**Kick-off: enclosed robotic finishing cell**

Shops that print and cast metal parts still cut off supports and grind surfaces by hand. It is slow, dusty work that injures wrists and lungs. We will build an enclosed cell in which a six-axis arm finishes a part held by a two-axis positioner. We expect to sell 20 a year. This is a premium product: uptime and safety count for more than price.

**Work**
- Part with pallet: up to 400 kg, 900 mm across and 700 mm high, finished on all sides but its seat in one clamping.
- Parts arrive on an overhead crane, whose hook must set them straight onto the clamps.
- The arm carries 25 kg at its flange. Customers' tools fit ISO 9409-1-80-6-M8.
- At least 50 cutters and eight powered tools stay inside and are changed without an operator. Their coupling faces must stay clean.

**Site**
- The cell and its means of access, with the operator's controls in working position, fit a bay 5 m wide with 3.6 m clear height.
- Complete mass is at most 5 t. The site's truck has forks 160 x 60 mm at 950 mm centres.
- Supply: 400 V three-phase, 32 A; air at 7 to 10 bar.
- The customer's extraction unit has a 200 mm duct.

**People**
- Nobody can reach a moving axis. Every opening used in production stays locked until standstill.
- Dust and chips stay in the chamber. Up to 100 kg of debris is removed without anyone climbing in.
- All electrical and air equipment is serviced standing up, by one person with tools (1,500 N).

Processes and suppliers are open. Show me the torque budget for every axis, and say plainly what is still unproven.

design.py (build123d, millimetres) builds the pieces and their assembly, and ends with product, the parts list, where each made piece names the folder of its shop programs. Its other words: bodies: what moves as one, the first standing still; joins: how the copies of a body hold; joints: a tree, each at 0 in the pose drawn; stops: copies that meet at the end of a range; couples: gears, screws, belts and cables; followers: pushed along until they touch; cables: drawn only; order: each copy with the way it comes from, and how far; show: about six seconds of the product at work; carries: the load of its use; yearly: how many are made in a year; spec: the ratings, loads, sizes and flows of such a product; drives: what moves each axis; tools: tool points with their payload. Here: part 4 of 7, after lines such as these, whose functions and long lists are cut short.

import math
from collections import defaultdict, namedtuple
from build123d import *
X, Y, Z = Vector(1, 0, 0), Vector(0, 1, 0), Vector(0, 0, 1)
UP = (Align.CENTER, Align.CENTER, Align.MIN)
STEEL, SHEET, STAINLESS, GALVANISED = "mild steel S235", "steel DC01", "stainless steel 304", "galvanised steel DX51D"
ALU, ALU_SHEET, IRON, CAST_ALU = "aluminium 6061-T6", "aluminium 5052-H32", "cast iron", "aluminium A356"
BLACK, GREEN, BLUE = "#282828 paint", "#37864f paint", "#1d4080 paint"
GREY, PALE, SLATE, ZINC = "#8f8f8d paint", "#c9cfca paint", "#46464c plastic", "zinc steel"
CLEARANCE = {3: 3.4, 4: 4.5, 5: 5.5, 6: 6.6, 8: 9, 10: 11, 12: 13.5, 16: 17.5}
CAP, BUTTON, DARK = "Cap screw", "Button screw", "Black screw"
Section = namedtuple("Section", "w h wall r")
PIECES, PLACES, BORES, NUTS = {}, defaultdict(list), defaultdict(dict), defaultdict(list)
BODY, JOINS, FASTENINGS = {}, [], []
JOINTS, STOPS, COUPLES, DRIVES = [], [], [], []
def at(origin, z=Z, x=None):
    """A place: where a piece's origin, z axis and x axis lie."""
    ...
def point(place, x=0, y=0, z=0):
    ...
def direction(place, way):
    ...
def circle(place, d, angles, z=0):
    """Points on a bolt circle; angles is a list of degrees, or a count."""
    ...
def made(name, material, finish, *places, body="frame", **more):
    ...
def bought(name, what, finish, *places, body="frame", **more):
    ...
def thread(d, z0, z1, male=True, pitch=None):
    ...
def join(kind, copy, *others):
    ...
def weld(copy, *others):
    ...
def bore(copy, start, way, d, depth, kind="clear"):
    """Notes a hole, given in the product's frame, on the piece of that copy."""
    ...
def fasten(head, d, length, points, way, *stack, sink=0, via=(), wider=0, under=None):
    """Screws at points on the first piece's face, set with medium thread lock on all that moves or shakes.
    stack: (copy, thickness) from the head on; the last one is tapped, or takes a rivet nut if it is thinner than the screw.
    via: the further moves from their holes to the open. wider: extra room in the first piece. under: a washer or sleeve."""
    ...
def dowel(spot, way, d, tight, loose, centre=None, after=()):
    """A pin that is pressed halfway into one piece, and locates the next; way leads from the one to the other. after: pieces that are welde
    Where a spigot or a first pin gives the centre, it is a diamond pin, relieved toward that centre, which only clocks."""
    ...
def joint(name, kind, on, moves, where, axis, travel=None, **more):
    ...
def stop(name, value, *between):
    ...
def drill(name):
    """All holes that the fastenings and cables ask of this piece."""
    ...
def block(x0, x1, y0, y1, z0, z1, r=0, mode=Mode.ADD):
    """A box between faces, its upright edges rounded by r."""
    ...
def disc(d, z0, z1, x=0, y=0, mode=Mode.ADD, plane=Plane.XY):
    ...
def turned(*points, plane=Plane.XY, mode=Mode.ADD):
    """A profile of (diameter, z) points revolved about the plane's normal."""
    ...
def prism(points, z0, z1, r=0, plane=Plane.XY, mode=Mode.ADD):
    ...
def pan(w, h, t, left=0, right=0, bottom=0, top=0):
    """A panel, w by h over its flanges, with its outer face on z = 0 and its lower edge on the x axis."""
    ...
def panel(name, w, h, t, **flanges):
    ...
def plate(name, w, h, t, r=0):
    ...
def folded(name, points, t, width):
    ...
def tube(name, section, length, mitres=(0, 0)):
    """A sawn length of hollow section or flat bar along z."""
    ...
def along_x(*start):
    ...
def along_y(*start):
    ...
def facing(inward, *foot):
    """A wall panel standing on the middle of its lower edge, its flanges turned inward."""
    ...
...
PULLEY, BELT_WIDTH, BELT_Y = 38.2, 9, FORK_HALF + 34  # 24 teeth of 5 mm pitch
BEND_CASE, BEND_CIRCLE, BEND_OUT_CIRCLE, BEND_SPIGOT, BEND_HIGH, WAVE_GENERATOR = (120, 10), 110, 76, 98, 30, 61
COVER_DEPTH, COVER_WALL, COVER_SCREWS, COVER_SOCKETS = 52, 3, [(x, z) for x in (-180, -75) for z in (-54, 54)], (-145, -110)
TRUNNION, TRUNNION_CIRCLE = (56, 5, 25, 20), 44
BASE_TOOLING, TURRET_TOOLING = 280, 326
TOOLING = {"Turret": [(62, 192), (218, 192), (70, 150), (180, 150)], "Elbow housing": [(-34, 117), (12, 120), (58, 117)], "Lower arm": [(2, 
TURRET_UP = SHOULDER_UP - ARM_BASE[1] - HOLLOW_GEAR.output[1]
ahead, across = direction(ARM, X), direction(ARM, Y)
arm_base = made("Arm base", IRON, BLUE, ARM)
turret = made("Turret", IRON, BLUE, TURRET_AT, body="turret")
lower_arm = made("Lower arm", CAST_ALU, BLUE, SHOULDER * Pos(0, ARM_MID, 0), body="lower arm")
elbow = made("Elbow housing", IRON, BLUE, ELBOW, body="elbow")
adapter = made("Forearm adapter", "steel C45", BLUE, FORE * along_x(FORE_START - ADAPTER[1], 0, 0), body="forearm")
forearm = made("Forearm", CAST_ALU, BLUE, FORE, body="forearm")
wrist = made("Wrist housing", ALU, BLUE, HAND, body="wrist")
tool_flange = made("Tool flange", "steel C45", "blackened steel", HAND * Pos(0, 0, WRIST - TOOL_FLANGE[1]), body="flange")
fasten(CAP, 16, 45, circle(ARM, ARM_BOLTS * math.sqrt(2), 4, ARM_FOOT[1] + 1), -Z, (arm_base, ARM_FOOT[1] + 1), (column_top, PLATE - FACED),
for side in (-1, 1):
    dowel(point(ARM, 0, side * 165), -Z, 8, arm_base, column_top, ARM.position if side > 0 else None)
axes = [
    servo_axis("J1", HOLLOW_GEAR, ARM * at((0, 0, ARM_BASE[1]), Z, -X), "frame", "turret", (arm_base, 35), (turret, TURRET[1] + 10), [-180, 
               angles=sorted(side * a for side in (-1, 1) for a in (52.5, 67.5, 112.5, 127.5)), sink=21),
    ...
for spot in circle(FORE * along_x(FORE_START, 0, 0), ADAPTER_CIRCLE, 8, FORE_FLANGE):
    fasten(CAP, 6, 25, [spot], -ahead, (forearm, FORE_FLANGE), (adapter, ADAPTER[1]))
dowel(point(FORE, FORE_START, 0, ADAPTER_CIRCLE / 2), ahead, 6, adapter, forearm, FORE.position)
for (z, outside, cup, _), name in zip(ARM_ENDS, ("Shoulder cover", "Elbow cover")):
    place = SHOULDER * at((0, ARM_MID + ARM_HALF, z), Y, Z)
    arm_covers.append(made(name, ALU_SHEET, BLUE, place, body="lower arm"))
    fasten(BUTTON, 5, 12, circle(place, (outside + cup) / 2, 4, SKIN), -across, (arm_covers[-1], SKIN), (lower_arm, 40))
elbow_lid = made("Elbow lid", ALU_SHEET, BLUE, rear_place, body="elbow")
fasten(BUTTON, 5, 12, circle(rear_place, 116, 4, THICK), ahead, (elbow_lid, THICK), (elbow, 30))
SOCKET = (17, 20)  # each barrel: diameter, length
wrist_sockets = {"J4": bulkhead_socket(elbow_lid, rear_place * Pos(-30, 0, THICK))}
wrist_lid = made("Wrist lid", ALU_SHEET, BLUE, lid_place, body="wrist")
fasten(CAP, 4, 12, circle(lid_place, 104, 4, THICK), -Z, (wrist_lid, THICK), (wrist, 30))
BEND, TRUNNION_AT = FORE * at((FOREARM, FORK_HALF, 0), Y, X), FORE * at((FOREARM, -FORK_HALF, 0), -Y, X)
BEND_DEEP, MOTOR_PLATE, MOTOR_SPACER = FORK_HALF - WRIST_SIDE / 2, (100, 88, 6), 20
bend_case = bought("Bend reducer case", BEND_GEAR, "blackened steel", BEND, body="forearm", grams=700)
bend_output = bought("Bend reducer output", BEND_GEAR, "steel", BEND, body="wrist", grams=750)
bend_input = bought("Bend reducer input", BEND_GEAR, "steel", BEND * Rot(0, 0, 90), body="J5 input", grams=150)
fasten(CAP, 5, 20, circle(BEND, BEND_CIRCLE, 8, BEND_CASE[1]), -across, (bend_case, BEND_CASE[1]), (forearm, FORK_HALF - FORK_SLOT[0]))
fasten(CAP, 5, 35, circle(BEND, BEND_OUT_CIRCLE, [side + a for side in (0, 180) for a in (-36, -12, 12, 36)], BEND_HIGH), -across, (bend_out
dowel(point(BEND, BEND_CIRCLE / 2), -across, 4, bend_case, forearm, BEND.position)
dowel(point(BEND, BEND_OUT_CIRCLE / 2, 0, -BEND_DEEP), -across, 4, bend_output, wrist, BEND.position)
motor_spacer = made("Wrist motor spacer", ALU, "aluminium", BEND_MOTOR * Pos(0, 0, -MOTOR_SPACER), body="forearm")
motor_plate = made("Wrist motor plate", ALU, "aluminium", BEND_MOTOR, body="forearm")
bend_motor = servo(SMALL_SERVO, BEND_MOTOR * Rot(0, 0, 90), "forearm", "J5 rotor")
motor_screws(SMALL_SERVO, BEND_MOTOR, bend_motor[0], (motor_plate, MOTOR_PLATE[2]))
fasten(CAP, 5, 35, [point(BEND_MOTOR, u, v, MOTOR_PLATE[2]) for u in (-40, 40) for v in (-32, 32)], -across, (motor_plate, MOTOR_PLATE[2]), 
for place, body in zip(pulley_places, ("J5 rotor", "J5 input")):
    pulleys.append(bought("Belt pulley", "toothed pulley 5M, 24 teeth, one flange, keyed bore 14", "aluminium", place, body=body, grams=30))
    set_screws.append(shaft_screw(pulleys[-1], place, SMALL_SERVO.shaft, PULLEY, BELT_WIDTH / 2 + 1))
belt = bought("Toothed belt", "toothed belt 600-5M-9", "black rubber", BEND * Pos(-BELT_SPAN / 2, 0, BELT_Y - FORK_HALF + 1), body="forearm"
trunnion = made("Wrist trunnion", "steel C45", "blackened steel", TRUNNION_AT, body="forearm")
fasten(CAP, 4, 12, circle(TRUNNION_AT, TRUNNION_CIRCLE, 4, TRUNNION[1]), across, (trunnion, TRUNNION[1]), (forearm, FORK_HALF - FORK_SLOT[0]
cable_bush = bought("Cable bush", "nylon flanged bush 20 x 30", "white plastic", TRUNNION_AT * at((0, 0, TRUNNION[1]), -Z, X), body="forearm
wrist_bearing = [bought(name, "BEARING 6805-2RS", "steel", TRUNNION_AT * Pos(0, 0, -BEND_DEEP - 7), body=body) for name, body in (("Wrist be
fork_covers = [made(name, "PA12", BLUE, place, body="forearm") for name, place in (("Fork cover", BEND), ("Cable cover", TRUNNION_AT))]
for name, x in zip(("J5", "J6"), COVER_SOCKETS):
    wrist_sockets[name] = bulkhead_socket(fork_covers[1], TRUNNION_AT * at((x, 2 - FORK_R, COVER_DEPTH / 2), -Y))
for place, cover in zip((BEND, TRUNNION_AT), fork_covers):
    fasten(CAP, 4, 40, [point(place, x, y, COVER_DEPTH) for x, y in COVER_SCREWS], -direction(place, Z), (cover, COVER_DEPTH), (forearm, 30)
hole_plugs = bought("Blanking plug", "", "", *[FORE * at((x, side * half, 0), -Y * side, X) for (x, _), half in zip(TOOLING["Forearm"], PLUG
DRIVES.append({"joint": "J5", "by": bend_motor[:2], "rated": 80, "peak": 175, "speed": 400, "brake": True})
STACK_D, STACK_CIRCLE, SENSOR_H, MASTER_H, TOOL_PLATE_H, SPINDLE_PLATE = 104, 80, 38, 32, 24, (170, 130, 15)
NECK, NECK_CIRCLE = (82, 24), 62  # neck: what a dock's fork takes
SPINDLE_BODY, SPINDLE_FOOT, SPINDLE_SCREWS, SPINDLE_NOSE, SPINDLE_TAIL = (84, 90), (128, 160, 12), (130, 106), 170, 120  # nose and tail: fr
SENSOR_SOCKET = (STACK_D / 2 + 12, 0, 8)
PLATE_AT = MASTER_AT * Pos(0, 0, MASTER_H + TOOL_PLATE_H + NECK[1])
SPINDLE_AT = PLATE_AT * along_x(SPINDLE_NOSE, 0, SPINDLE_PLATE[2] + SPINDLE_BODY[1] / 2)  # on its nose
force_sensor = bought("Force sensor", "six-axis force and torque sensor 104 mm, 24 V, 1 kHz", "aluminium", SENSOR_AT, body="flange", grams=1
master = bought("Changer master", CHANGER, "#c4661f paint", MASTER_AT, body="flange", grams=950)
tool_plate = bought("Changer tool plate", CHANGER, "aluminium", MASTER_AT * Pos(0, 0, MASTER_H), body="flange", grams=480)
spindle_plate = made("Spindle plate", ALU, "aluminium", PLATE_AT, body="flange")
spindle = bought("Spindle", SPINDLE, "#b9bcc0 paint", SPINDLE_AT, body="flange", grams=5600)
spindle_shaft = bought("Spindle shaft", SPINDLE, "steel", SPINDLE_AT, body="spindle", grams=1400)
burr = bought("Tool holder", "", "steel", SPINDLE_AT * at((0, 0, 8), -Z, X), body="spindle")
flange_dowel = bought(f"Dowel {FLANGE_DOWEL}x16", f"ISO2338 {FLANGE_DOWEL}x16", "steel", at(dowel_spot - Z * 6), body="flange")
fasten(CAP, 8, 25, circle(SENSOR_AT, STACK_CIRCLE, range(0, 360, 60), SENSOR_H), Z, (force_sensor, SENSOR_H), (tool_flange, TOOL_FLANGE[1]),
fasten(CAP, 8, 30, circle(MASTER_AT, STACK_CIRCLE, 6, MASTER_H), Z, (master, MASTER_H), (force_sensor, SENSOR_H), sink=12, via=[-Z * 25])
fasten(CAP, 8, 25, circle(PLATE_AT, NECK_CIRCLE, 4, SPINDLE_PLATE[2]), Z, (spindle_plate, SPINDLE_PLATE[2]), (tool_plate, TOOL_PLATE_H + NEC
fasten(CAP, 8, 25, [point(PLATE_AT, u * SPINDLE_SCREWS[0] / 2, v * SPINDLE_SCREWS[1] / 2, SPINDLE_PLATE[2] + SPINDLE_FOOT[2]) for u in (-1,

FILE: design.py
for side in (-1, 1):
    for spot, way, mate in ((point(PLATE_AT, side * NECK_CIRCLE / 2), Z, tool_plate), (point(PLATE_AT, 0, side * SPINDLE_SCREWS[1] / 2, SPINDLE_PLATE[2]), -Z, spindle)):
        dowel(spot, way, 8, spindle_plate, mate, PLATE_AT.position if side > 0 else None)
        bore(spindle_plate, spot, -way, 8, SPINDLE_PLATE[2] + 5, "pin")
joint("spindle", "hinge", "flange", "spindle", SPINDLE_AT.position, direction(SPINDLE_AT, Z))
DRIVES.append({"joint": "spindle", "by": [spindle, spindle_shaft], "rated": 0.87, "peak": 1.3, "speed": 144000})


def flowing(rows, ruled=False):
    """A body along z through round-edged sections (z, x from, x to, thickness), with the draft that they give about y = 0."""
    sections = []
    for z, x0, x1, thick in rows:
        with BuildSketch(Plane.XY.offset(z)) as section:
            with Locations(((x0 + x1) / 2, 0)):
                SlotOverall(x1 - x0, thick)
        sections.append(section.sketch.face())
    return Solid.make_loft([s.outer_wire() for s in sections], ruled)


def sideways(x, z):
    """A plane square to y, for bosses about the shoulder's and the elbow's axis."""
    return Plane((x, 0, z), x_dir=Z, z_dir=Y)


def boss(d, half, x, z):
    """A round boss, drafted both ways from y = 0."""
    turned((0, -half), (d - 2 * half * DRAFT, -half), (d, 0), (d - 2 * half * DRAFT, half), (0, half), plane=sideways(x, z))


def tooling_holes(name):
    for x, z in TOOLING[name]:
        disc(TOOLING_D, -FORK_HALF, FORK_HALF, plane=sideways(x, z), mode=Mode.SUBTRACT)


def arm_base_outside(stock=0):
    """stock: what is left to mill off the sole and the top."""
    (side, foot, corner), (d, high, _) = ARM_FOOT, ARM_BASE
    with BuildPart() as part:
        with BuildSketch(Plane.XY.offset(-stock)):
            RectangleRounded(side + 2 * stock * DRAFT, side + 2 * stock * DRAFT, corner + stock * DRAFT)
        extrude(amount=foot + stock, taper=2)
        turned((0, foot), (d + 22, foot), (d + 8, foot + 8), (d, high + stock), (0, high + stock))
    return part.part


def arm_base_room(stock=0):
    (d, high, wall), seat = ARM_BASE, HOLLOW_GEAR.spigot[0] - 2 * stock
    with BuildPart() as part:
        turned((0, -stock), (d + 8 - 2 * wall, -stock), (d - 2 * wall, high - 51), (seat, high - 35 + stock), (seat - 2 * stock / 3, high + stock), (0, high + stock))
    return part.part


def make_arm_base():
    with BuildPart() as part:
        add(arm_base_outside())
        add(arm_base_room(), mode=Mode.SUBTRACT)
        with PolarLocations(BASE_TOOLING / 2, 4, 45):
            Cylinder(TOOLING_D / 2, ARM_BASE[1], align=UP, mode=Mode.SUBTRACT)
        drill("Arm base")
    return part.part


def turret_outside():
    (d, high), (pad, step), fall = TURRET, TURRET_PAD, TURRET[0] * DRAFT / 2
    with BuildPart() as part:
        prism([(0, step), (d, step + fall), (d, high - fall), (0, high + fall), (-d, high - fall), (-d, step + fall)], -d, d, plane=Plane.YZ)
        disc(d, 0, 2 * high, mode=Mode.INTERSECT)
        disc(pad, 0, high / 2)
        add(flowing(TURRET_NECK))
        boss(TURRET_BOSS, BOSS_HALF, SHOULDER_OUT, TURRET_UP)
        with BuildSketch(Plane.XZ):  # the pad that it stands on while its sole is milled
            with Locations((SHOULDER_OUT, TURRET_UP + TURRET_BOSS / 2 + 2)):
                RectangleRounded(*TURRET_CREST, align=(Align.CENTER, Align.MAX))
        extrude(amount=BOSS_HALF - 3, both=True, taper=1.1)
    return part.part


def turret_room(out=0):
    """The hollow neck, with its cable way to the rear."""
    with BuildPart() as part:
        add(flowing(TURRET_ROOM, ruled=True))
        disc(TURRET_WINDOW[0], -55 - out, 40, 0, TURRET_WINDOW[1], plane=Plane.YZ)
    return part.part


def make_turret():
    with BuildPart() as part:
        add(turret_outside())
        add(turret_room(), mode=Mode.SUBTRACT)
        disc(HOLLOW_GEAR.output[4], 0, PILOT + 3, mode=Mode.SUBTRACT)
        axis = sideways(SHOULDER_OUT, TURRET_UP)
        disc(SHOULDER_GEAR.spigot[0], -2 * BOSS_HALF, BOSS_HALF, plane=axis, mode=Mode.SUBTRACT)
        disc(TURRET_BOSS + 4, BOSS_HALF, 2 * BOSS_HALF, plane=axis, mode=Mode.SUBTRACT)
        with PolarLocations(TURRET_TOOLING / 2, 8, 22.5):
            Cylinder(TOOLING_D / 2, 2 * TURRET[1], align=UP, mode=Mode.SUBTRACT)
        tooling_holes("Turret")
        drill("Turret")
    return part.part


def lower_arm_outside():
    with BuildPart() as part:
        add(flowing(ARM_ROWS))
        for z, outside, *_ in ARM_ENDS:
            boss(outside, ARM_HALF, 0, z)
    return part.part


def lower_arm_room(stock, out=0):
    """The hollow beam and the two cups that take the output screws."""
    floor, mouth = ARM_FLOOR - ARM_HALF + stock, ARM_HALF + out
    with BuildPart() as part:
        add(flowing(ARM_ROOM))
        for z, _, cup, _ in ARM_ENDS:
            turned((0, floor), (cup - 6, floor), (cup - 6 + (mouth - floor) * DRAFT * 1.5, mouth), (0, mouth), plane=sideways(0, z))
    return part.part


def make_lower_arm():
    with BuildPart() as part:
        add(lower_arm_outside())
        add(lower_arm_room(2), mode=Mode.SUBTRACT)
        for z, _, cup, gear in ARM_ENDS:
            disc(cup - 10, ARM_FLOOR - ARM_HALF, ARM_FLOOR - ARM_HALF + 3, plane=sideways(0, z), mode=Mode.SUBTRACT)
            disc(gear.output[4], -ARM_HALF, 0, plane=sideways(0, z), mode=Mode.SUBTRACT)
        tooling_holes("Lower arm")
        drill("Lower arm")
    return part.part


def elbow_outside():
    d, rear, front = ELBOW_BARREL
    with BuildPart() as part:
        boss(ELBOW_BOSS, BOSS_HALF, 0, 0)
        add(flowing(ELBOW_NECK))
        turned((0, rear), (d - 6, rear), (d, rear + 30), (d, front - 30), (d - 6, front), (0, front), plane=Plane((0, 0, ELBOW_OFFSET), x_dir=Y, z_dir=X))
    return part.part


def elbow_room(stock=0, out=0):
    """The J4 motor's room, open at both ends."""
    (d, rear, front), seat = ELBOW_BARREL, ROLL_GEAR.spigot[0] - 2 * stock
    with BuildPart() as part:
        turned((0, rear - out), (96, rear - out), (96, rear + 20), (d - 22, rear + 40), (d - 22, front - 46), (seat, front - 28 + stock), (seat, front + out), (0, front + out), plane=Plane((0, 0, ELBOW_OFFSET), x_dir=Y, z_dir=X))
    return part.part


def make_elbow_housing():
    with BuildPart() as part:
        add(elbow_outside())
        add(elbow_room(), mode=Mode.SUBTRACT)
        disc(ELBOW_GEAR.spigot[0], -BOSS_HALF, BOSS_HALF, plane=sideways(0, 0), mode=Mode.SUBTRACT)
        tooling_holes("Elbow housing")
        drill("Elbow housing")
    return part.part


def forearm_neck(wall=0):
    sections = []
    for x, w, h in FORE_ROWS:
        with BuildSketch(Plane.YZ.offset(x)) as section:
            Ellipse(w / 2 - wall, h / 2 - wall - 0.5)
        sections.append(section.sketch.face().outer_wire())
    return Solid.make_loft(sections)


def forearm_outside():
    (slot, deep), (collar, length, blend) = FORK_SLOT, FORE_COLLAR
    with BuildPart() as part:
        with BuildSketch(Plane.XZ):
            with Locations((FOREARM - BELT_SPAN / 2, 0)):
                SlotCenterToCenter(BELT_SPAN, 2 * FORK_R)
        extrude(amount=FORK_HALF, both=True)
        for way in (Z, -Z):
            with BuildSketch(Plane((FOREARM, 0, 0), x_dir=X, z_dir=way)):
                RectangleRounded(2 * deep, 2 * slot, 12)
            extrude(amount=FORK_R + 1, taper=-1.5, mode=Mode.SUBTRACT)
        add(forearm_neck())
        turned((0, -FORE_FLANGE), (ADAPTER[0], -FORE_FLANGE), (ADAPTER[0], 0), (collar, 0), (collar, length), (collar - 16, blend), (0, blend), plane=Plane.YZ.offset(FORE_START + FORE_FLANGE))
    return part.part


def forearm_room(out=0):
    """The hollow neck and the J5 motor's room, open at the flange and toward the belt."""
    with BuildPart() as part:
        add(forearm_neck(FORE_WALL))
        disc(72, FORE_START - out, FORE_START + 20, plane=Plane.YZ)
        disc(MOTOR_ROOM[0], 12 - FORK_HALF, FORK_HALF - 12, plane=sideways(MOTOR_ROOM[1], 0))
        disc(80, 0, FORK_HALF + out, plane=sideways(FOREARM - BELT_SPAN, 0))
    return part.part


def make_forearm():
    with BuildPart() as part:
        add(forearm_outside())
        add(forearm_room(), mode=Mode.SUBTRACT)
        disc(ADAPTER_SPIGOT[0], FORE_START, FORE_START + ADAPTER_SPIGOT[1] + 1, plane=Plane.YZ, mode=Mode.SUBTRACT)
        disc(BEND_SPIGOT, 0, FORK_HALF, plane=sideways(FOREARM, 0), mode=Mode.SUBTRACT)
        disc(TRUNNION[2] + 5, -FORK_HALF, 0, plane=sideways(FOREARM, 0), mode=Mode.SUBTRACT)
        tooling_holes("Forearm")
        drill("Forearm")
    return part.part


bore(forearm, point(TRUNNION_AT, SIDE_WAY[1] - FOREARM), across, SIDE_WAY[0], 14)


def make_forearm_adapter():
    (d, high), bore_d, spigot, top = ADAPTER, ROLL_GEAR.output[4], ADAPTER_SPIGOT[0] - ADAPTER_PLAY, ADAPTER[1] + ADAPTER_SPIGOT[1]
    with BuildPart() as part:
        turned((bore_d, 0.5), (bore_d + 1, 0), (d - 1, 0), (d, 0.5), (d, high), (spigot, high), (spigot, top - 0.5), (spigot - 1, top), (bore_d, top))
        drill("Forearm adapter")
    return part.part


def round_cover(name, d, t=SKIN):
    with BuildPart() as part:
        disc(d, 0, t)
        drill(name)
    return part.part


def make_shoulder_cover():
    return round_cover("Shoulder cover", ARM_ENDS[0][1] - 5)


def make_elbow_cover():
    return round_cover("Elbow cover", ARM_ENDS[1][1] - 5)


def make_elbow_lid():
    return round_cover("Elbow lid", ELBOW_BARREL[0] - 7, THICK)


def make_wrist_lid():
    return plate("Wrist lid", WRIST_SIDE, WRIST_SIDE, THICK, WRIST_R)


def make_wrist_housing():
    half = WRIST_SIDE / 2
    with BuildPart() as part:
        block(-half, half, -half, half, -WRIST_REAR, WRIST_FRONT, WRIST_R)
        disc(FLANGE_GEAR.spigot[0], -WRIST_REAR, WRIST_FRONT, mode=Mode.SUBTRACT)
        for d, y0, y1 in zip(WRIST_BORES, (-half, half - 7, 0), (PILOT - half, half, half)):
            disc(d, y0, y1, plane=sideways(0, 0), mode=Mode.SUBTRACT)
        drill("Wrist housing")
    return part.part


def make_tool_flange():
    (d, high), (recess, deep) = TOOL_FLANGE, FLANGE_RECESS
    with BuildPart() as part:  # ISO 9409-1-80-6-M8
        pilot = FLANGE_GEAR.output[4]
        turned((pilot, 0.5), (pilot + 1, 0), (d - 1, 0), (d, 0.5), (d, high - 0.5), (d - 1, high), (recess + 1, high), (recess, high - 0.5), (recess, high - deep), (pilot, high - deep))
        drill("Tool flange")
    return part.part


def make_wrist_trunnion():
    d, high, journal, way = TRUNNION
    with BuildPart() as part:
        end = -BEND_DEEP - 7
        turned((way, high), (d - 1, high), (d, high - 0.5), (d, 0), (journal + 4.97, 0), (journal + 4.97, 2 - BEND_DEEP), (journal + 3, 1 - BEND_DEEP), (journal + 3, -BEND_DEEP), (journal, -BEND_DEEP), (journal, end + 0.5), (journal - 1, end), (way, end))
        drill("Wrist trunnion")
    return part.part


def make_cable_bush():
    way = TRUNNION[3]
    with BuildPart() as part:
        turned((way - 2, -1), (way + 4, -1), (way + 4, 0), (way, 0), (way, 29), (way - 2, 29))
    return part.part


def make_wrist_bearing_outer_ring():
    return ring(37, 28.9, 7)


def make_wrist_bearing_inner_ring():
    return ring(28.8, 25, 7)


def bend_output_profile(play):
    d = BEND_SPIGOT - 8 + 2 * play
    return [(0, -BEND_DEEP), (d, -BEND_DEEP), (d, 2 - play), (d + 6, 2 - play), (d + 6, 7 + play), (d, 7 + play), (d, BEND_HIGH), (0, BEND_HIGH)]


def make_bend_reducer_case():
    (d, high), deep = BEND_CASE, FORK_HALF - FORK_SLOT[0] - 1
    with BuildPart() as part:
        turned((0, -deep), (BEND_SPIGOT - 2, -deep), (BEND_SPIGOT - 0.02, 1 - deep), (BEND_SPIGOT - 0.02, 0), (d, 0), (d, high), (BEND_SPIGOT, high), (BEND_SPIGOT, BEND_HIGH), (0, BEND_HIGH))
        turned(*bend_output_profile(0.03), mode=Mode.SUBTRACT)
        zero_slot(BEND_SPIGOT - 10, BEND_SPIGOT, BEND_HIGH - 3, BEND_HIGH)
        drill("Bend reducer case")
    return part.part


def wave_generator(play, mode=Mode.ADD):
    d = WAVE_GENERATOR + 2 * play
    turned((0, -play), (d, -play), (d, 14 + play), (18 + 2 * play, 14 + play), (18 + 2 * play, BELT_Y - FORK_HALF), (0, BELT_Y - FORK_HALF), mode=mode)


def make_bend_reducer_output():
    with BuildPart() as part:
        turned(*bend_output_profile(0))
        turned((0, -BEND_DEEP - 4), (23, -BEND_DEEP - 4), (24.98, -BEND_DEEP - 3), (24.98, -BEND_DEEP), (0, -BEND_DEEP))
        wave_generator(0.03, Mode.SUBTRACT)
        zero_slot(BEND_SPIGOT - 24, BEND_SPIGOT, BEND_HIGH - 3, BEND_HIGH)
        drill("Bend reducer output")
    return part.part


def make_bend_reducer_input():
    with BuildPart() as part:
        wave_generator(0)
        keyed_shaft(SMALL_SERVO.shaft, BELT_Y - FORK_HALF, BELT_Y - FORK_HALF + BELT_WIDTH + 2)
    return part.part


def make_belt_pulley():
    with BuildPart() as part:
        disc(PULLEY - 1.1, 0, BELT_WIDTH + 2)
        with PolarLocations(PULLEY / 2 - 1, 24):
            Cylinder(1.5, BELT_WIDTH + 2, align=UP, mode=Mode.SUBTRACT)
        disc(PULLEY + 4, 0, 0.8)
        keyed_shaft(SMALL_SERVO.shaft + 0.02, 0, BELT_WIDTH + 2, Mode.SUBTRACT)
        drill("Belt pulley")
    return part.part


def make_toothed_belt():
    with BuildPart() as part:
        with BuildSketch():
            SlotCenterToCenter(BELT_SPAN, PULLEY + 2.3)
            SlotCenterToCenter(BELT_SPAN, PULLEY - 1.1, mode=Mode.SUBTRACT)
        extrude(amount=BELT_WIDTH)
    return part.part


def motor_frame(name, t, hole):
    w, h, _ = MOTOR_PLATE
    with BuildPart() as part:
        block(-w / 2, w / 2, -h / 2, h / 2, 0, t, 16)
        disc(hole, 0, t, mode=Mode.SUBTRACT)
        drill(name)
    return part.part


def make_wrist_motor_plate():
    return motor_frame("Wrist motor plate", MOTOR_PLATE[2], SMALL_SERVO.pilot + 0.2)


def make_wrist_motor_spacer():
    return motor_frame("Wrist motor spacer", MOTOR_SPACER, 80)


def make_bulkhead_socket():
    d, length = SOCKET
    with BuildPart() as part:
        turned((0, -length), (d, -length), (d, -12), (22, -12), (22, 0), (27, 0), (27, 3), (d, 3), (d, length), (0, length))
        block(-1.5, 1.5, 0, d / 2 + 1.5, 3, length)
    return part.part


def make_set_screw():
    d, length = SET_SCREW
    with BuildPart() as part:
        turned((0, -length), (d - 0.9, -length), (d, 0.5 - length), (d, 0), (0, 0))
        hexagon(2, -3, 0, Mode.SUBTRACT)
    return part.part


def make_blanking_plug():
    with BuildPart() as part:
        rib, root = TOOLING_D + 0.4, TOOLING_D - 0.6
        turned((0, 0), (rib, 0), (rib, 1.5), (root, 3), (rib, 3), (rib, 4.5), (root, 6), (0, 6))
    return part.part


def fork_cover(name):
    with BuildPart() as part:
        for wall, mode in ((0, Mode.ADD), (COVER_WALL, Mode.SUBTRACT)):
            with BuildPart(mode=mode) as shell:
                with BuildSketch():
                    with Locations((-BELT_SPAN / 2, 0)):
                        SlotCenterToCenter(BELT_SPAN, 2 * (FORK_R - 2 - wall))
                extrude(amount=COVER_DEPTH - wall)
                fillet(shell.edges().group_by(Axis.Z)[-1], 5 - wall)
        for x, y in COVER_SCREWS:
            disc(15, 0, COVER_DEPTH - 1, x, y)
        drill(name)
    return part.part


def make_fork_cover():
    return fork_cover("Fork cover")


def make_cable_cover():
    return fork_cover("Cable cover")


def make_force_sensor():
    with BuildPart() as part:
        turned((0, -1.5), (49.98, -1.5), (49.98, 0), (STACK_D, 0), (STACK_D, 16), (STACK_D - 3, 16), (STACK_D - 3, 18), (STACK_D, 18), (STACK_D, SENSOR_H), (50, SENSOR_H), (50, SENSOR_H - 5), (0, SENSOR_H - 5))
        block(STACK_D / 2 - 2, SENSOR_SOCKET[0], -9, 9, 2, 15)
        with BuildSketch() as slot:  # the spigot centres it, so the dowel only clocks it
            with PolarLocations(STACK_CIRCLE / 2, 1, DOWEL_ANGLE):
                SlotOverall(FLANGE_DOWEL + 3, FLANGE_DOWEL + 0.02)
        extrude(slot.sketch, 7, mode=Mode.SUBTRACT)
        drill("Force sensor")
    return part.part


def make_changer_master():
    with BuildPart() as part:
        turned((0, -4), (49.98, -4), (49.98, 0), (STACK_D, 0), (STACK_D, MASTER_H), (40.96, MASTER_H), (40.96, MASTER_H + 15), (34, MASTER_H + 19), (0, MASTER_H + 19))
        block(-MODULE[0], 4 - STACK_D / 2, -MODULE[1], MODULE[1], 4, MASTER_H)
        drill("Changer master")
    return part.part


def make_changer_tool_plate():
    with BuildPart() as part:
        turned((0, 20), (41, 20), (41, 0), (STACK_D, 0), (STACK_D, TOOL_PLATE_H), (NECK[0], TOOL_PLATE_H), (NECK[0], TOOL_PLATE_H + NECK[1]), (0, TOOL_PLATE_H + NECK[1]))
        block(-MODULE[0], 4 - STACK_D / 2, -MODULE[1], MODULE[1], 0, TOOL_PLATE_H - 4)
        disc(DOCK_PIN[0] + 0.2, TOOL_PLATE_H - 16, TOOL_PLATE_H, -DOCK_PIN[2], mode=Mode.SUBTRACT)
        drill("Changer tool plate")
    return part.part


def make_spindle_plate():
    return plate("Spindle plate", *SPINDLE_PLATE, 10)


def spindle_core(play, mode=Mode.ADD):
    d = 40 + 2 * play
    turned((0, -240 - play), (d, -240 - play), (d, -200 - play), (d + 8, -200 - play), (d + 8, -80 + play), (d, -80 + play), (d, 0), (0, 0), mode=mode)


def make_spindle():
    (w, h), (wide, length, t) = SPINDLE_BODY, SPINDLE_FOOT
    with BuildPart() as part:
        block(-w / 2, w / 2, -h / 2, h / 2, -SPINDLE_NOSE - SPINDLE_TAIL, -60, 12)
        block(-wide / 2, wide / 2, -h / 2, t - h / 2, -SPINDLE_NOSE - length / 2, length / 2 - SPINDLE_NOSE)
        turned((0, -60), (80, -60), (80, -25), (62, -4), (0, -4))
        spindle_core(0.03, Mode.SUBTRACT)
        drill("Spindle")
    return part.part


def make_spindle_shaft():
    with BuildPart() as part:
        spindle_core(0)
        turned((0, 0), (22.2, 0), (12.6, -33), (12.6, -40), (0, -40), mode=Mode.SUBTRACT)  # ISO 20 taper
    return part.part


# ================================================================ cabinet module: a welded sheet carcass on a skid of its own

SIDE = WIDTH + CABINET
CAB_MID, BAND, CAB_TOP = WIDTH + CABINET / 2, (1303, 1385), 3005
BAY_Y, BAY_TOP, BAY_SHELF, BAY_BACK = (1085, 2110), 2282, 1860, WIDTH + 60
SHELF_LIP, DOOR_GAP, CAB_BAR, TRIM = 35, 3, Section(30, 8, 0, 0), Section(35, 10, 0, 0)
ENTRY_AT, ENTRY = (305, 450), (350, 140, 14)
CAB_FEET, PLINTH_TOP = 400, 630  # the feet stand as far apart as the skirts hide
CAB_BACK = WIDTH + FLAT.h + SKIN  # the carcass ends here; its back walls and their screws' heads lie between it and the chamber's wall
CARCASS, CARCASS_MID = SIDE - CAB_BACK, (CAB_BACK + SIDE) / 2

cab_beams = made("Cabinet beam", STEEL, BLACK, along_x(WIDTH + THICK, FRONT, base_mid), at((SIDE - THICK, REAR, base_mid), -X, -Y))
cab_cross = made("Cabinet side beam", STEEL, BLACK, *[along_y(x, POST.w, base_mid) for x in (WIDTH + HALF, SIDE - HALF)])
cab_caps = made("Beam cap", STEEL, BLACK, *[along_x(x, y, base_mid) for y in (FRONT, REAR) for x in (WIDTH, SIDE - THICK)])
cab_blocks = made("Foot block", STEEL, BLACK, *[at((CAB_MID + side * CAB_FEET / 2, y, FOOT_LIFT), Z, Y) for y in (FOOT_BLOCK[0] / 2, DEPTH - FOOT_BLOCK[0] / 2) for side in (-1, 1)])
cab_feet = levelling_feet(cab_blocks)
cab_skirts = made("Cabinet skirt", STEEL, BLACK, at((WIDTH, 0, 0), -Y, X), at((WIDTH, DEPTH + THICK, 0), -Y, X))
cab_side_skirt = made("Side skirt", STEEL, BLACK, at((SIDE - 20 - THICK, DEPTH / 2, (SKIRT_Z + SKID) / 2), X, Y))
cab_floor = made("Cabinet floor", STEEL, BLACK, at((CAB_MID, DEPTH / 2, BASE)))
cab_lower_ends, cab_upper_ends = ([made(f"Cabinet {level} front", SHEET, BLACK, facing(Y, CARCASS_MID, 0, z)), made(f"Cabinet {level} rear", SHEET, BLACK, facing(-Y, CARCASS_MID, DEPTH, z))] for level, z in (("lower", BASE), ("upper", BAND[1])))
cab_deck, cab_top = (made(name, SHEET, BLACK, at((CARCASS_MID, DEPTH, z), -Z, X)) for name, z in (("Cabinet deck", BAND[1]), ("Cabinet top", ROOF + SKIN)))
cab_plinth, cab_lower_side, cab_upper_side = (made(name, SHEET, BLACK, along_x(SIDE - SKIN, 0, 0)) for name in ("Cabinet plinth", "Cabinet lower side", "Cabinet upper side"))
cab_shelf = made("Cabinet shelf", SHEET, BLACK, at((CARCASS_MID - 1, LIP + 2, BAY_TOP), Z, X))
bay_liner = made("Bay liner", SHEET, BLACK, at((0, 0, BAND[1])))
bay_shelf = made("Bay shelf", SHEET, BLACK, at(((BAY_BACK + SIDE - TRIM.w) / 2, BAY_Y[1], BAY_SHELF), -Z, X))
for k in range(2):
    weld(cab_beams[k], *cab_cross, *cab_caps[2 * k:2 * k + 2], *cab_blocks[2 * k:2 * k + 2], cab_lower_ends[k])
    weld(cab_skirts[k], *cab_blocks[2 * k:2 * k + 2])
    weld(cab_lower_ends[k], cab_deck, cab_plinth, cab_lower_side)
    weld(cab_upper_ends[k], cab_deck, cab_top, cab_upper_side)
# The module, 0.8 t, is moved only on the crane: it hangs from four M16 eye bolts (DIN 580, 500 kg each at 45 degrees), and stays on the hook until it is screwed to the cell.
# Their threads are in two bars under the top, which also take the slings' inward pull
LIFTING_BAR, EYES = Section(40, 20, 0, 0), (211, 77)  # eyes: to each side of the middle, and in from each end
lifting_bars = made("Lifting bar", STEEL, BLACK, *[along_y(CAB_MID + side * EYES[0], 2 * SKIN, ROOF - LIFTING_BAR.h / 2) for side in (-1, 1)])
weld(cab_top, *lifting_bars)
thread_plugs = []
for side, bar in zip((-1, 1), lifting_bars):
    for y in (EYES[1], DEPTH - EYES[1]):
        spot = Vector(CAB_MID + side * EYES[0], y, ROOF + SKIN)
        bore(cab_top, spot, -Z, CLEARANCE[16], SKIN)
        bore(bar, spot - Z * SKIN, -Z, 16, LIFTING_BAR.h, "tap")
        thread_plugs.append(bought("Thread plug", "nylon thread plug M16 with sealing rim", "black plastic", at(spot), grams=4, threads=[thread(16, 0, -14)]))
# Three back walls close the carcass against the chamber's dust, on a bead of sealant that is left out, simplified. From and to in z, and their rows of screws.
BACK_WALLS = {"Lower back wall": (BASE, 1343, (380, 830, 1260), 1322), "Middle back wall": (1345, 2299, (1430, 1850, 2250), 1363), "Upper back wall": (2301, 3050, (2350, 2660, 2970), None)}
back_walls = []
for (name, (z0, z1, levels, on_deck)), ends in zip(BACK_WALLS.items(), (cab_lower_ends, cab_upper_ends, cab_upper_ends)):
    back_walls.append(made(name, GALVANISED, "zinc steel", facing(X, CAB_BACK - SKIN, DEPTH / 2, (z0 + z1) / 2)))
    for end, y in zip(ends, (22, DEPTH - 22)):
        fasten(BUTTON, 5, 12, [(CAB_BACK - SKIN, y, z) for z in levels], X, (back_walls[-1], SKIN), (end, SKIN))
    if on_deck:
        fasten(BUTTON, 5, 12, [(CAB_BACK - SKIN, y, on_deck) for y in (740, 1480)], X, (back_walls[-1], SKIN), (cab_deck, SKIN))
# The skid lies on three tongues of the cell's base, and the top on a pad of its frame
TIE_Y, TIE_T, ACCESS = (250, 1000, 1970), 12, 22
ties = made("Tie plate", STEEL, BLACK, *[at((WIDTH, y, SKID), -Z, X) for y in TIE_Y])
top_pad = made("Cabinet pad", STEEL, BLACK, at((WIDTH + FLAT.h / 2, 200, roof_mid), Y, Z))
weld(side_bases[1], *ties)
weld(right_top, top_pad)
for y, tie in zip(TIE_Y, ties):
    fasten(CAP, 12, 40, [(WIDTH + HALF, y, SKID + BASE_BEAM.wall)], -Z, (cab_cross[0], BASE_BEAM.wall), (tie, TIE_T), via=[Z * 330, X * 210, Y * (DEPTH + 100 - y)])
    for copy, z, t in ((cab_floor, FLOOR, THICK), (cab_cross[0], BASE, BASE_BEAM.wall)):
        bore(copy, (WIDTH + HALF, y, z), -Z, ACCESS, t)
fasten(CAP, 6, 20, [(CAB_BACK + SKIN, y, roof_mid) for y in (300, 900, 1320, 1920)], -X, (cab_top, SKIN), (back_walls[2], SKIN), (top_pad, FLAT.h), (right_top, ROOF_BEAM.wall), via=[X * 300, -Z * 180, Y * 2050])
trims = made("Bay trim", ALU, "aluminium", *[at((SIDE - THICK - TRIM.w / 2, y + side * TRIM.h / 2, BAND[1]), Z, X * side) for y, side in zip(BAY_Y, (1, -1))])
for trim, y, way in zip(trims, BAY_Y, (Y, -Y)):
    fasten(BUTTON, 5, 12, [Vector(SIDE - THICK - TRIM.w / 2, y, z) - way * SKIN for z in (1480, 2190)], way, (bay_liner, SKIN), (trim, TRIM.h), via=[-X * 700])
cable_rail = made("Cable rail", STEEL, BLACK, at((SIDE - SKIN - CAB_BAR.h / 2, 135, 597), Y, Z))  # the feed is tied to it
fasten(BUTTON, 6, 12, [(SIDE, y, 597) for y in (155, 601)], -X, (cab_plinth, SKIN), (cable_rail, CAB_BAR.h))
weld(cab_cross[1], cab_side_skirt)
weld(cab_floor, *cab_cross)
weld(cab_deck, cab_lower_side, bay_liner)
weld(cab_plinth, cab_lower_side)
weld(cab_upper_side, cab_top, cab_shelf, bay_liner)
weld(bay_liner, bay_shelf, cab_shelf)
for x in (62, CABINET - 62):
    bore(cab_beams[0], (WIDTH + x, 0, 223), Y, 14, BASE_BEAM.wall)
    bore(cab_skirts[0], (WIDTH + x, -THICK, 72), Y, 14, THICK)
cab_bars = made("Cabinet bar", STEEL, BLACK, *[at((WIDTH + x, SKIN + CAB_BAR.h / 2, 1425)) for x in (62, CABINET - 62)])
for x, bar in zip((62, CABINET - 62), cab_bars):
    fasten(BUTTON, 8, 12, [(WIDTH + x, 0, z) for z in (1452, 1605)], Y, (cab_upper_ends[0], SKIN), (bar, CAB_BAR.h))
entry_plate = bought("Cable entry plate", "cable entry frame 350 x 140 with three grommets, IP54", "#151515 plastic", along_x(SIDE, *ENTRY_AT), grams=700)
fasten(CAP, 5, 20, [(SIDE + ENTRY[2], ENTRY_AT[0] + u, ENTRY_AT[1] + v) for u in (-162, 162) for v in (-55, 55)], -X, (entry_plate, ENTRY[2]), (cab_plinth, SKIN), sink=7)
BAY_LAMP_Z = 1440
bay_lamp = bought("Bay lamp", "LED strip lamp 24 V 6 W", "#b5b2ac plastic", facing(-Y, CAB_MID, BAY_Y[1], BAY_LAMP_Z), grams=200)
fasten(CAP, 5, 20, [(CAB_MID + u, BAY_Y[1] - 14, BAY_LAMP_Z) for u in (-90, 90)], Y, (bay_lamp, 14), (bay_liner, SKIN), sink=5)

# The doors are pans that lie flush in the side. Behind each opening a rebate is welded on, and its corners are welded shut; a hollow seal on it meets the door's back square on.
# The cams draw the door in until its free lip stops on the rebate
# hinge: the y of the hinged edge; free: the y of the other; locks: (y, z); swing: how far it opens before it meets something.
Leaf = namedtuple("Leaf", "name hinge free z0 z1 hinges locks swing")

LEAVES = [Leaf("Top door", 85, 1095, 2435, 2995, (2535, 2895), ((1031, 2930), (1031, 2500)), 191),
          Leaf("Top door", 2155, 1145, 2435, 2995, (2535, 2895), ((1209, 2930), (1209, 2500)), 195),
          Leaf("Air door", 115, 1015, 1814, 2265, (1897, 2185), ((946, 2045),), 151.5),
          Leaf("Valve door", 115, 1015, 1405, 1760, (1469, 1661), ((946, 1569),), 188),
          Leaf("Controller door", 390, 1105, 705, 1285, (780, 1210), ((1044, 1222), (1044, 768)), 180),
          Leaf("Controller door", 1845, 1130, 705, 1285, (780, 1210), ((1191, 1222), (1191, 768)), 94.5),
          Leaf("Narrow door", 120, 355, 705, 1285, (780, 1210), ((266, 995),), 187.5),
          Leaf("Narrow door", 2135, 1900, 705, 1285, (780, 1210), ((1989, 995),), 0)]  # it opens only with the platform moved aside, and is drawn fixed
STORE_LEAF = Leaf("Store door", 1440, 760, 1250, 1900, (1340, 1810), (), 180.9)
HINGE, HINGE_PIN, LOCK_TURN, CAM_CLEAR, CAM_REACH = (16, 80), 7, 90, 39, 54  # from a lock's axis to the rebate's edge, and to its cam's tip
REBATE, REBATE_OUT, LEAF_LIP, HINGE_LIP = 22, 9, 20, 12  # rebate: its depth, and how far it reaches past the door's edges
DOOR_SEAL, SEAL_INSET, HINGE_INSET = (16, 24, 2), 6, 20  # seal: width, free height, wall. At the hinge it lies clear of the lip's swing
PANE_Y, PANE_SIZE, PANE_Z = 565, (390, 185), {"Air door": 2100, "Valve door": 1553}
HINGE_UNIT, LOCK_UNIT = "weld-on hinge knuckle 40 mm, stainless", "quarter-turn cam lock 22 mm with triangle insert, wave washer and O-ring"
SEAL_STOCK, SEAL_SEATS = "self-adhesive hollow D-section door seal 16 x 24, EPDM, vulcanised to a ring", defaultdict(list)
cabinet_seals = bought("Cabinet door seals", "set of eight: " + SEAL_STOCK, "black rubber", Location(), material="rubber EPDM", grams=2500)
store_seal = bought("Store door seal", SEAL_STOCK, "black rubber", Location(), material="rubber EPDM", grams=330)

def hung(leaf, x, out, wall, seal, body, after=None):
    """A leaf in a wall whose outer face lies at x, with its rebate, seal and hinges. The hinges' pins are driven in after coating, once the seal is on."""
    side, dark = math.copysign(1, leaf.free - leaf.hinge), leaf.name in ("Top door", "Store door")
    place = at((x, (leaf.hinge + leaf.free) / 2, (leaf.z0 + leaf.z1) / 2), -out, Y * side) * Pos(0, (leaf.z0 - leaf.z1) / 2, 0)
    pivot, axis, seat = Vector(x, leaf.hinge - side * DOOR_GAP / 2, 0) + out * HINGE[0] / 2, out.cross(-Y * side), place * at((0, 0, REBATE), -Z, -X)
    parts = {"leaf": made(leaf.name, SHEET, BLACK, place, body=body), "rebate": made(leaf.name + " rebate", SHEET, BLACK, seat * Pos(0, -REBATE_OUT, -SKIN)),
             "fixed": [], "turning": [], "pins": [], "locks": [], "bezels": [], "more": [], "swing": {"at": pivot, "axis": axis}}
    weld(wall, parts["rebate"])
    join("glue", seal, parts["rebate"])
    SEAL_SEATS[seal].append((leaf, seat))
    for z, up in zip(leaf.hinges, (-Z, Z)):  # the door's two knuckles lie between the wall's, with 0.3 of play
        for kind, host, spot, way in (("fixed", wall, up * HINGE[1] / 4, axis), ("turning", parts["leaf"], -up * (HINGE[1] / 4 + 0.3 * (up.Z > 0)), -axis)):
            parts[kind].append(bought("Black hinge knuckle" if dark else "Hinge knuckle", HINGE_UNIT + ", painted" * dark, BLACK if dark else "#c5cdd0 paint", at(pivot + Z * z + spot, way, out), body=BODY[host], material=STAINLESS, grams=55))
            weld(parts[kind][-1], host)
        parts["pins"].append(bought("Hinge pin", "knurled hinge pin, stainless", "stainless steel", at(pivot + Z * z + up * HINGE[1] / 2, up), material=STAINLESS, grams=24))
        join("press", parts["pins"][-1], parts["fixed"][-1])
    if leaf.swing:
        joint(body, "hinge", "frame", body, pivot + Z * leaf.hinges[0], axis, [0, leaf.swing], **({"after": after} if after else {}))
        stop(body, 0, parts["leaf"], parts["rebate"])
    return parts


leaves = []
for n, leaf in enumerate(LEAVES):
    side, middle, body = math.copysign(1, leaf.free - leaf.hinge), (leaf.z0 + leaf.z1) / 2, f"cabinet door {n + 1}" if leaf.swing else "frame"
    free = {f"cabinet door {n + 1} lock {k + 1}": side * math.copysign(LOCK_TURN, middle - z) for k, (_, z) in enumerate(leaf.locks)}
    parts = hung(leaf, SIDE, X, cab_lower_side if middle < BAND[0] else cab_upper_side, cabinet_seals, body, free)
    copy, dark = parts["leaf"], leaf.name == "Narrow door"
    for (y, z), (cam_body, turn_by) in zip(leaf.locks, free.items()):  # each cam lies behind the rebate, and turns toward the door's middle to let go
        place = at((SIDE, y, z), X, Y * side)
        pair = [bought("Lock housing", LOCK_UNIT, ZINC, place * Rot(0, 0, min(0, turn_by)), body=body, grams=45, threads=[thread(22, -2, 4)]),
                bought("Lock cam", LOCK_UNIT, ZINC, place, body=cam_body, grams=55)]
        parts["bezels"].append(bought("Black lock bezel" if dark else "Lock bezel", "bezel nut M22 x 1.5 for cam lock", BLACK if dark else "#f0f0f0 paint", place, body=body, grams=10, threads=[thread(22, 0, 4, False)]))
        parts["locks"].append(pair)
        bore(copy, (SIDE, y, z), -X, 22.5, SKIN)
        joint(cam_body, "hinge", body, cam_body, place.position, X, sorted((0, turn_by)), holds_by=pair[::-1])
        for end in (0, turn_by):
            stop(cam_body, end, *pair[::-1])
    if leaf.name in PANE_Z:
        cut_out(copy, (SIDE, PANE_Y, PANE_Z[leaf.name]), *PANE_SIZE)
        parts["more"].append(made("Door pane", "acrylic", "#bdbdbd plastic", along_x(SIDE - SKIN - THICK, PANE_Y, PANE_Z[leaf.name]), body=body))
        join("glue", parts["more"][0], copy)  # by foam tape, which lets the acrylic grow; its thickness is left out
    leaves.append(parts)
door_switch = bought("Door switch", "guard switch 24 V with three lit buttons", "#8e8e8e plastic", along_x(SIDE, 225, 2058), body="cabinet door 3", grams=450)
fasten(BUTTON, 5, 12, [(SIDE - SKIN, 225, 2058 + v) for v in (-70, 70)], X, (leaves[2]["leaf"], SKIN), (door_switch, 40))

# The tool store's door in the left wall is built like them, and has a guard lock. Burrs are changed through it
STORE_STILE, STORE_TONGUE, store_mid = Section(70, 20, 0, 0), TONGUE_BAR_LENGTH["short"], (STORE_LEAF.z0 + STORE_LEAF.z1) / 2
STORE_LOCK_AT = at((SKIN + STORE_TONGUE + TONGUE_GAP + GUARD_LOCK[1] / 2, STORE_LEAF.free + SEAL_INSET + DOOR_SEAL[0] + GUARD_LOCK[0] / 2, store_mid + 60), Z, -Y)
cut_out(side_panels[0], (0, (STORE_LEAF.hinge + STORE_LEAF.free) / 2, store_mid), STORE_LEAF.hinge - STORE_LEAF.free + 2 * DOOR_GAP, STORE_LEAF.z1 - STORE_LEAF.z0 + 2 * DOOR_GAP)
store_stile = made("Store stile", STEEL, BLACK, at((REBATE + SKIN + STORE_STILE.w / 2, STORE_LOCK_AT.position.Y - (GUARD_LOCK[0] + STORE_STILE.h) / 2, STORE_LEAF.z0)))
store_door = hung(STORE_LEAF, 0, -X, side_panels[0], store_seal, "store door")
store_bar = made("Short tongue bar", STEEL, BLACK, along_x(SKIN, STORE_LOCK_AT.position.Y + 3, STORE_LOCK_AT.position.Z + TONGUE_Z), body="store door")  # off the lock's middle by what its swing takes
weld(store_door["rebate"], store_stile)
weld(store_door["leaf"], store_bar)
store_lock = guard_lock(STORE_LOCK_AT, store_stile, STORE_STILE.h)
store_tongue = lock_tongue(at(point(PLACES["Short tongue bar"][1], z=STORE_TONGUE), X, Z), store_bar, STORE_TONGUE)
STORE_PULL = at((0, STORE_LEAF.free + 130, store_mid - 60), X, Y)
cut_out(store_door["leaf"], STORE_PULL.position, 98, 46)
store_pull = bought("Recessed pull", "", "", STORE_PULL, body="store door")
fasten(BUTTON, 5, 12, [point(STORE_PULL, u, 0, -3) for u in (-57, 57)], X, (store_pull, 3), (store_door["leaf"], SKIN))

# ---------------------------------------------------------------- what the cabinet holds

# On the rear: a filter fan and an outlet for each of the two rooms that hold heat, and the main switch.
VENT, VENT_HOLE, VENT_SCREWS, VENT_Z = (220, 6), 177, 196, ((480, 1150), (2450, 2850))
SWITCH, SWITCH_AT, SWITCH_WELL = (160, 230, 100), (CAB_MID, 815), 20
vents = []
for end, levels in zip((cab_lower_ends[1], cab_upper_ends[1]), VENT_Z):
    for z, (name, what, grams) in zip(levels, (("Filter fan", "filter fan 24 V 19 W, 180 m3/h, IP54", 1100), ("Outlet filter", "outlet filter 177 x 177, IP54", 350))):
        place = facing(-Y, CAB_MID, DEPTH, z)
        vents.append(bought(name, what, "#2c2c2e plastic", place, grams=grams))
        fasten(BUTTON, 5, 16, circle(place, VENT_SCREWS * math.sqrt(2), 4, -VENT[1]), -Y, (vents[-1], VENT[1]), (end, SKIN))
place = facing(-Y, SWITCH_AT[0], DEPTH, SWITCH_AT[1])
main_switch = bought("Main switch", "enclosed lockable main switch 400 V 63 A, four poles, IP65, wired from behind and under its lid", "#c0281e plastic", place, grams=1400)
fasten(BUTTON, 5, 16, [point(place, u * (SWITCH[0] / 2 - 14), v * (SWITCH[1] / 2 + 10), -6) for u in (-1, 1) for v in (-1, 1)], -Y, (main_switch, 6), (cab_lower_ends[1], SKIN))

MOUNT_X = WIDTH + 70
# Mounting plates are screwed to posts that are welded in from floor to ceiling of their room.
# y from, y to, z from, z to; the posts' places; and what the posts stand on and under, with its level.
MOUNTS = {"Power plate": (150, 2070, 2330, 2980, (165, 835, 1620, 2055), (cab_shelf, BAY_TOP + SKIN), (lifting_bars[0], ROOF - LIFTING_BAR.h)),
          "Air plate": (150, 930, 1420, 2200, (170, 910), (cab_deck, BAND[1]), (cab_shelf, BAY_TOP)),
          "Mains plate": (400, 900, 800, 1280, (415, 885), (cab_floor, FLOOR), (cab_deck, BAND[1] - SKIN))}
mounts, mount_posts = {}, defaultdict(list)
for name, (y0, y1, z0, z1, ys, (below, foot), (above, _)) in MOUNTS.items():
    mounts[name] = made(name, GALVANISED, "zinc steel", facing(X, MOUNT_X, (y0 + y1) / 2, (z0 + z1) / 2))
    for y in ys:
        mount_posts[name].append(made(name + " post", STEEL, BLACK, at((MOUNT_X + THICK + RIB.w / 2, y, foot))))
        weld(mount_posts[name][-1], below, above)
        fasten(BUTTON, 6, 12, [(MOUNT_X, y, z) for z in (z0 + 30, z1 - 30)], X, (mounts[name], THICK), (mount_posts[name][-1], RIB.wall))
# devices: what it is, finish, grams, plate, y, z, width, height, depth
DEVICES = {"Circuit breakers": ("circuit breakers 400 V, 25 A and 4 A, with earth terminals, shrouded", "#c9c9c4 plastic", 900, "Mains plate", 540, 1080, 110, 130, 110),
           "Contactor pair": ("two safety contactors 400 V 32 A, coils 24 V 6 W with suppressors", "#3d4145 plastic", 1300, "Mains plate", 730, 1080, 110, 110, 120),
           "Spindle inverter": ("spindle inverter 400 V 4 kW with 24 V control supply, heat sink and fan, safe stop 1, standstill monitor and braking resistor", "#2f3338 plastic", 3200, "Power plate", 720, 2640, 140, 280, 190),
           "Power supply": ("power supply 400 V to 24 V 40 A, with eight fused outputs", "aluminium", 2200, "Power plate", 950, 2560, 130, 130, 130),
           "Safety controller": ("safety PLC 24 V with I/O and network switch", "#d9b91c plastic", 1100, "Power plate", 1300, 2560, 260, 110, 100),
           "Computer": ("industrial PC 24 V 120 W", "#2a2c30 paint", 5200, "Power plate", 1850, 2640, 280, 240, 110),
           "Air service unit": ("lockable valve, filter-regulator, branch, pressure switch and 24 V dump valve, G3/4, 10 bar", "#b8bcc0 paint", 3400, "Air plate", 560, 2040, 340, 200, 110),
           "Valve island": ("valve island with eight 5/2 valves, 24 V 8 W", "#5d6368 plastic", 2100, "Air plate", 560, 1580, 280, 120, 80),
           "Chuck valve": ("3/2 valve 24 V 2 W with spring return and monitored spool, 10 bar", "#5d6368 plastic", 450, "Air plate", 860, 1580, 60, 90, 60)}
devices = {}
for name, (what, finish, grams, mount, y, z, w, h, _) in DEVICES.items():
    devices[name] = bought(name, what, finish, along_x(MOUNT_X + THICK, y, z), grams=grams)
    fasten(BUTTON, 5, 16, [(MOUNT_X + THICK + 4, y, z + side * (h / 2 + 12)) for side in (-1, 1)], -X, (devices[name], 4), (mounts[mount], THICK))
# The controller stands level with the rebate of the rear controller door, and slides out through it onto the platform.
CONTROLLER, CONTROLLER_AT, STAND = (420, 598, 490), (CAB_MID, 1480, LEAVES[5].z0 + SEAL_INSET + DOOR_SEAL[0] + 1), (470, 660)
stand = made("Controller stand", STEEL, BLACK, at((CAB_MID, CONTROLLER_AT[1] + STAND[1] / 2, FLOOR), -Y, X))
weld(stand, cab_floor)
controller = bought("Robot controller", "robot controller 400 V 7.5 kVA with 24 V control supply: eight servo drives, brake outputs, safe stop 1, safe position monitoring, fans", "#b9bcbc paint", at(CONTROLLER_AT), grams=70000)
fasten(BUTTON, 6, 16, [Vector(CONTROLLER_AT) + (u, v * (CONTROLLER[1] / 2 + 13), 4) for u in (-150, 150) for v in (-1, 1)], -Z, (controller, 4), (stand, THICK))
FEED_X, INLET = 3150, (100, 110, 200)
mains_inlet = bought("Mains inlet", "mains inlet terminal box 400 V 32 A, 5 x 10 mm2, with cord grip", "#c9c9c4 plastic", at((FEED_X, ENTRY_AT[0], FLOOR)), grams=900)
fasten(BUTTON, 6, 16, [(FEED_X, ENTRY_AT[0] + v * (INLET[1] / 2 + 12), FLOOR + 4) for v in (-1, 1)], -Z, (mains_inlet, 4), (cab_floor, THICK))
BOARD, BOARD_HOLES, BOARD_AT, STANDOFF = (110, 70, 1.6), (100, 60), (1300, 2800), 13
BOARD_TERMINALS = {"supply": (-37, -26), "inputs": (20, -26), "lamps": (-25, 26), "tower": (20, 26)}
board = made("Lamp board", "FR4", "green", along_x(MOUNT_X + STANDOFF, *BOARD_AT))
standoffs = []
for u in (-BOARD_HOLES[0] / 2, BOARD_HOLES[0] / 2):
    for v in (-BOARD_HOLES[1] / 2, BOARD_HOLES[1] / 2):
        spot = Vector(MOUNT_X, BOARD_AT[0] + u, BOARD_AT[1] + v)
        standoffs.append(bought("Standoff", f"STANDOFF M3x{STANDOFF}", ZINC, at(spot, X)))
        bore(mounts["Power plate"], spot, X, 4.2, THICK)
        join("press", standoffs[-1], mounts["Power plate"])
        fasten(CAP, 3, 8, [spot + X * (STANDOFF + BOARD[2])], -X, (board, BOARD[2]), (standoffs[-1], 8))


def make_cabinet_beam():
    return tube("Cabinet beam", BASE_BEAM, CABINET - 2 * THICK)


def make_cabinet_side_beam():
    return tube("Cabinet side beam", BASE_BEAM, SPAN_Y)


def make_tie_plate():
    return plate("Tie plate", 2 * POST.w - 40, 140, TIE_T, 10)


def make_cabinet_pad():
    return tube("Cabinet pad", FLAT, DEPTH - 400)


def back_wall(name):
    z0, z1, *_ = BACK_WALLS[name]
    return plate(name, DEPTH - 4 * SKIN, z1 - z0, SKIN, 2)


def make_lower_back_wall():
    return back_wall("Lower back wall")


def make_middle_back_wall():
    return back_wall("Middle back wall")


def make_upper_back_wall():
    return back_wall("Upper back wall")


def make_bay_trim():
    return tube("Bay trim", TRIM, BAY_TOP - BAND[1])


def make_cable_rail():
    return tube("Cable rail", CAB_BAR, 486)


def make_cabinet_skirt():
    return skirt("Cabinet skirt", CABINET)


def make_cabinet_floor():
    return plate("Cabinet floor", CABINET - 40, SPAN_Y, THICK)


def cabinet_end(name, z0, z1, openings=()):
    """openings: (x, z, width, height) on the rear."""
    with BuildPart() as part:
        pan(CARCASS, z1 - z0, SKIN, left=LIP, right=LIP, bottom=LIP)
        for x, z, w, h in openings:
            block(x - CARCASS_MID - w / 2, x - CARCASS_MID + w / 2, z - z0 - h / 2, z - z0 + h / 2, 0, SKIN, 2, Mode.SUBTRACT)
        drill(name)
    return part.part


def make_cabinet_lower_front():
    return cabinet_end("Cabinet lower front", BASE, BAND[0])


def make_cabinet_upper_front():
    return cabinet_end("Cabinet upper front", BAND[1], CAB_TOP)


def make_cabinet_lower_rear():
    return cabinet_end("Cabinet lower rear", BASE, BAND[0], [(CAB_MID, z, VENT_HOLE, VENT_HOLE) for z in VENT_Z[0]])


def make_cabinet_upper_rear():
    return cabinet_end("Cabinet upper rear", BAND[1], CAB_TOP, [(CAB_MID, z, VENT_HOLE, VENT_HOLE) for z in VENT_Z[1]])


def vent(name, deep):
    """A grille on a duct; filter mat and fan lie inside."""
    (side, t), half = VENT, VENT_HOLE / 2 - 1
    with BuildPart() as part:
        block(-side / 2, side / 2, -side / 2, side / 2, -t, 0, 6)
        block(-half, half, -half, half, 0, deep, 4)
        block(8 - half, half - 8, 8 - half, half - 8, 0, deep, 4, Mode.SUBTRACT)
        with Locations((0, 0, -t)), GridLocations(0, 14, 1, 11):
            Box(2 * half - 20, 8, t, align=UP, mode=Mode.SUBTRACT)
        drill(name)
    return part.part


def make_filter_fan():
    return vent("Filter fan", 95)


def make_outlet_filter():
    return vent("Outlet filter", 25)


def make_main_switch():
    w, h, deep = SWITCH
    with BuildPart() as part:
        block(-w / 2, w / 2, -h / 2 - 20, h / 2 + 20, -6, 0, 6)
        block(-w / 2, w / 2, -h / 2, h / 2, -deep, 0, 6)
        block(-45, 45, -45, 45, -SWITCH_WELL, 0, 10, Mode.SUBTRACT)
        disc(60, -deep - 10, -deep)
        block(-8, 8, -30, 30, -deep - 32, -deep - 10, 4)
        drill("Main switch")
    return part.part


def make_cabinet_deck():
    return panel("Cabinet deck", CARCASS, DEPTH, SKIN, **dict.fromkeys(("left", "right", "bottom", "top"), BAND[1] - BAND[0]))


def make_cabinet_top():
    return panel("Cabinet top", CARCASS, DEPTH, SKIN, **dict.fromkeys(("left", "right", "bottom", "top"), ROOF + SKIN - CAB_TOP))


def cabinet_side(name, z0, z1):
    with BuildPart() as part:
        block(LIP, DEPTH - LIP, z0, z1, 0, SKIN)
        for leaf in LEAVES:
            if z0 < leaf.z0 < z1:
                y0, y1 = sorted((leaf.hinge, leaf.free))
                block(y0 - DOOR_GAP, y1 + DOOR_GAP, leaf.z0 - DOOR_GAP, leaf.z1 + DOOR_GAP, 0, SKIN, 2, Mode.SUBTRACT)
        if z0 < ENTRY_AT[1]:
            block(ENTRY_AT[0] - 145, ENTRY_AT[0] + 145, ENTRY_AT[1] - 45, ENTRY_AT[1] + 45, 0, SKIN, 5, Mode.SUBTRACT)
        if z1 > BAY_TOP:
            block(*BAY_Y, z0 - 10, BAY_TOP, 0, SKIN, 2, Mode.SUBTRACT)
        drill(name)
    return part.part


def make_cabinet_plinth():
    return cabinet_side("Cabinet plinth", BASE, PLINTH_TOP)


def make_cabinet_lower_side():
    return cabinet_side("Cabinet lower side", PLINTH_TOP, BAND[0])


def make_lifting_bar():
    return tube("Lifting bar", LIFTING_BAR, DEPTH - 4 * SKIN)


def make_thread_plug():
    with BuildPart() as part:
        turned((0, -14), (14, -14), (16, -13), (16, 0), (24, 0), (22, 2), (0, 2))
        hexagon(8, -6, 2, Mode.SUBTRACT)
    return part.part


def make_cabinet_upper_side():
    return cabinet_side("Cabinet upper side", BAND[1], CAB_TOP)


def make_cabinet_shelf():
    return panel("Cabinet shelf", CARCASS - 2, DEPTH - 2 * LIP - 4, SKIN, left=SHELF_LIP, right=SHELF_LIP)


def make_bay_liner():
    return folded("Bay liner", [(SIDE - SKIN, BAY_Y[0]), (BAY_BACK, BAY_Y[0]), (BAY_BACK, BAY_Y[1]), (SIDE - SKIN, BAY_Y[1])], SKIN, BAY_TOP - BAND[1])


def make_bay_shelf():
    return panel("Bay shelf", SIDE - BAY_BACK - TRIM.w - 8, BAY_Y[1] - BAY_Y[0], SKIN, left=SHELF_LIP, right=SHELF_LIP)


def make_cabinet_bar():
    return tube("Cabinet bar", CAB_BAR, 207)


def make_cable_entry_plate():
    w, h, t = ENTRY
    with BuildPart() as part:
        block(-w / 2, w / 2, -h / 2, h / 2, 0, t, 8)
        for x in (-90, 0, 90):
            disc(64, t, t + 3, x)
            disc(28, 0, t + 3, x, mode=Mode.SUBTRACT)
        drill("Cable entry plate")
    return part.part


def make_bay_lamp():
    return plate("Bay lamp", 440, 18, 14, 2)


def leaf_size(name):
    leaf = next(leaf for leaf in (*LEAVES, STORE_LEAF) if leaf.name == name)
    return leaf, abs(leaf.free - leaf.hinge), leaf.z1 - leaf.z0


def seal_ring(name):
    """Drawn as the shut door presses it, and 1.5 into its skin"""
    (_, w, h), (wide, _, wall), high = leaf_size(name), DOOR_SEAL, REBATE - SKIN + 1.5
    x0, x1, y0, y1 = SEAL_INSET - w / 2, w / 2 - HINGE_INSET, SEAL_INSET, h - SEAL_INSET
    with BuildPart() as part:
        for inset, mode in ((0, Mode.ADD), (wall, Mode.SUBTRACT)):
            with BuildPart(mode=mode) as band:
                for k, cut in ((inset, Mode.ADD), (wide - inset, Mode.SUBTRACT)):
                    block(x0 + k, x1 - k, y0 + k, y1 - k, inset, high - inset, wide + 4 - k, cut)
                fillet(band.edges().group_by(Axis.Z)[-1], 6 - inset)
    return part.part


def make_door_seals(copy):
    with BuildPart() as part:
        for leaf, seat in SEAL_SEATS[copy]:
            add(seat * seal_ring(leaf.name))
    return part.part
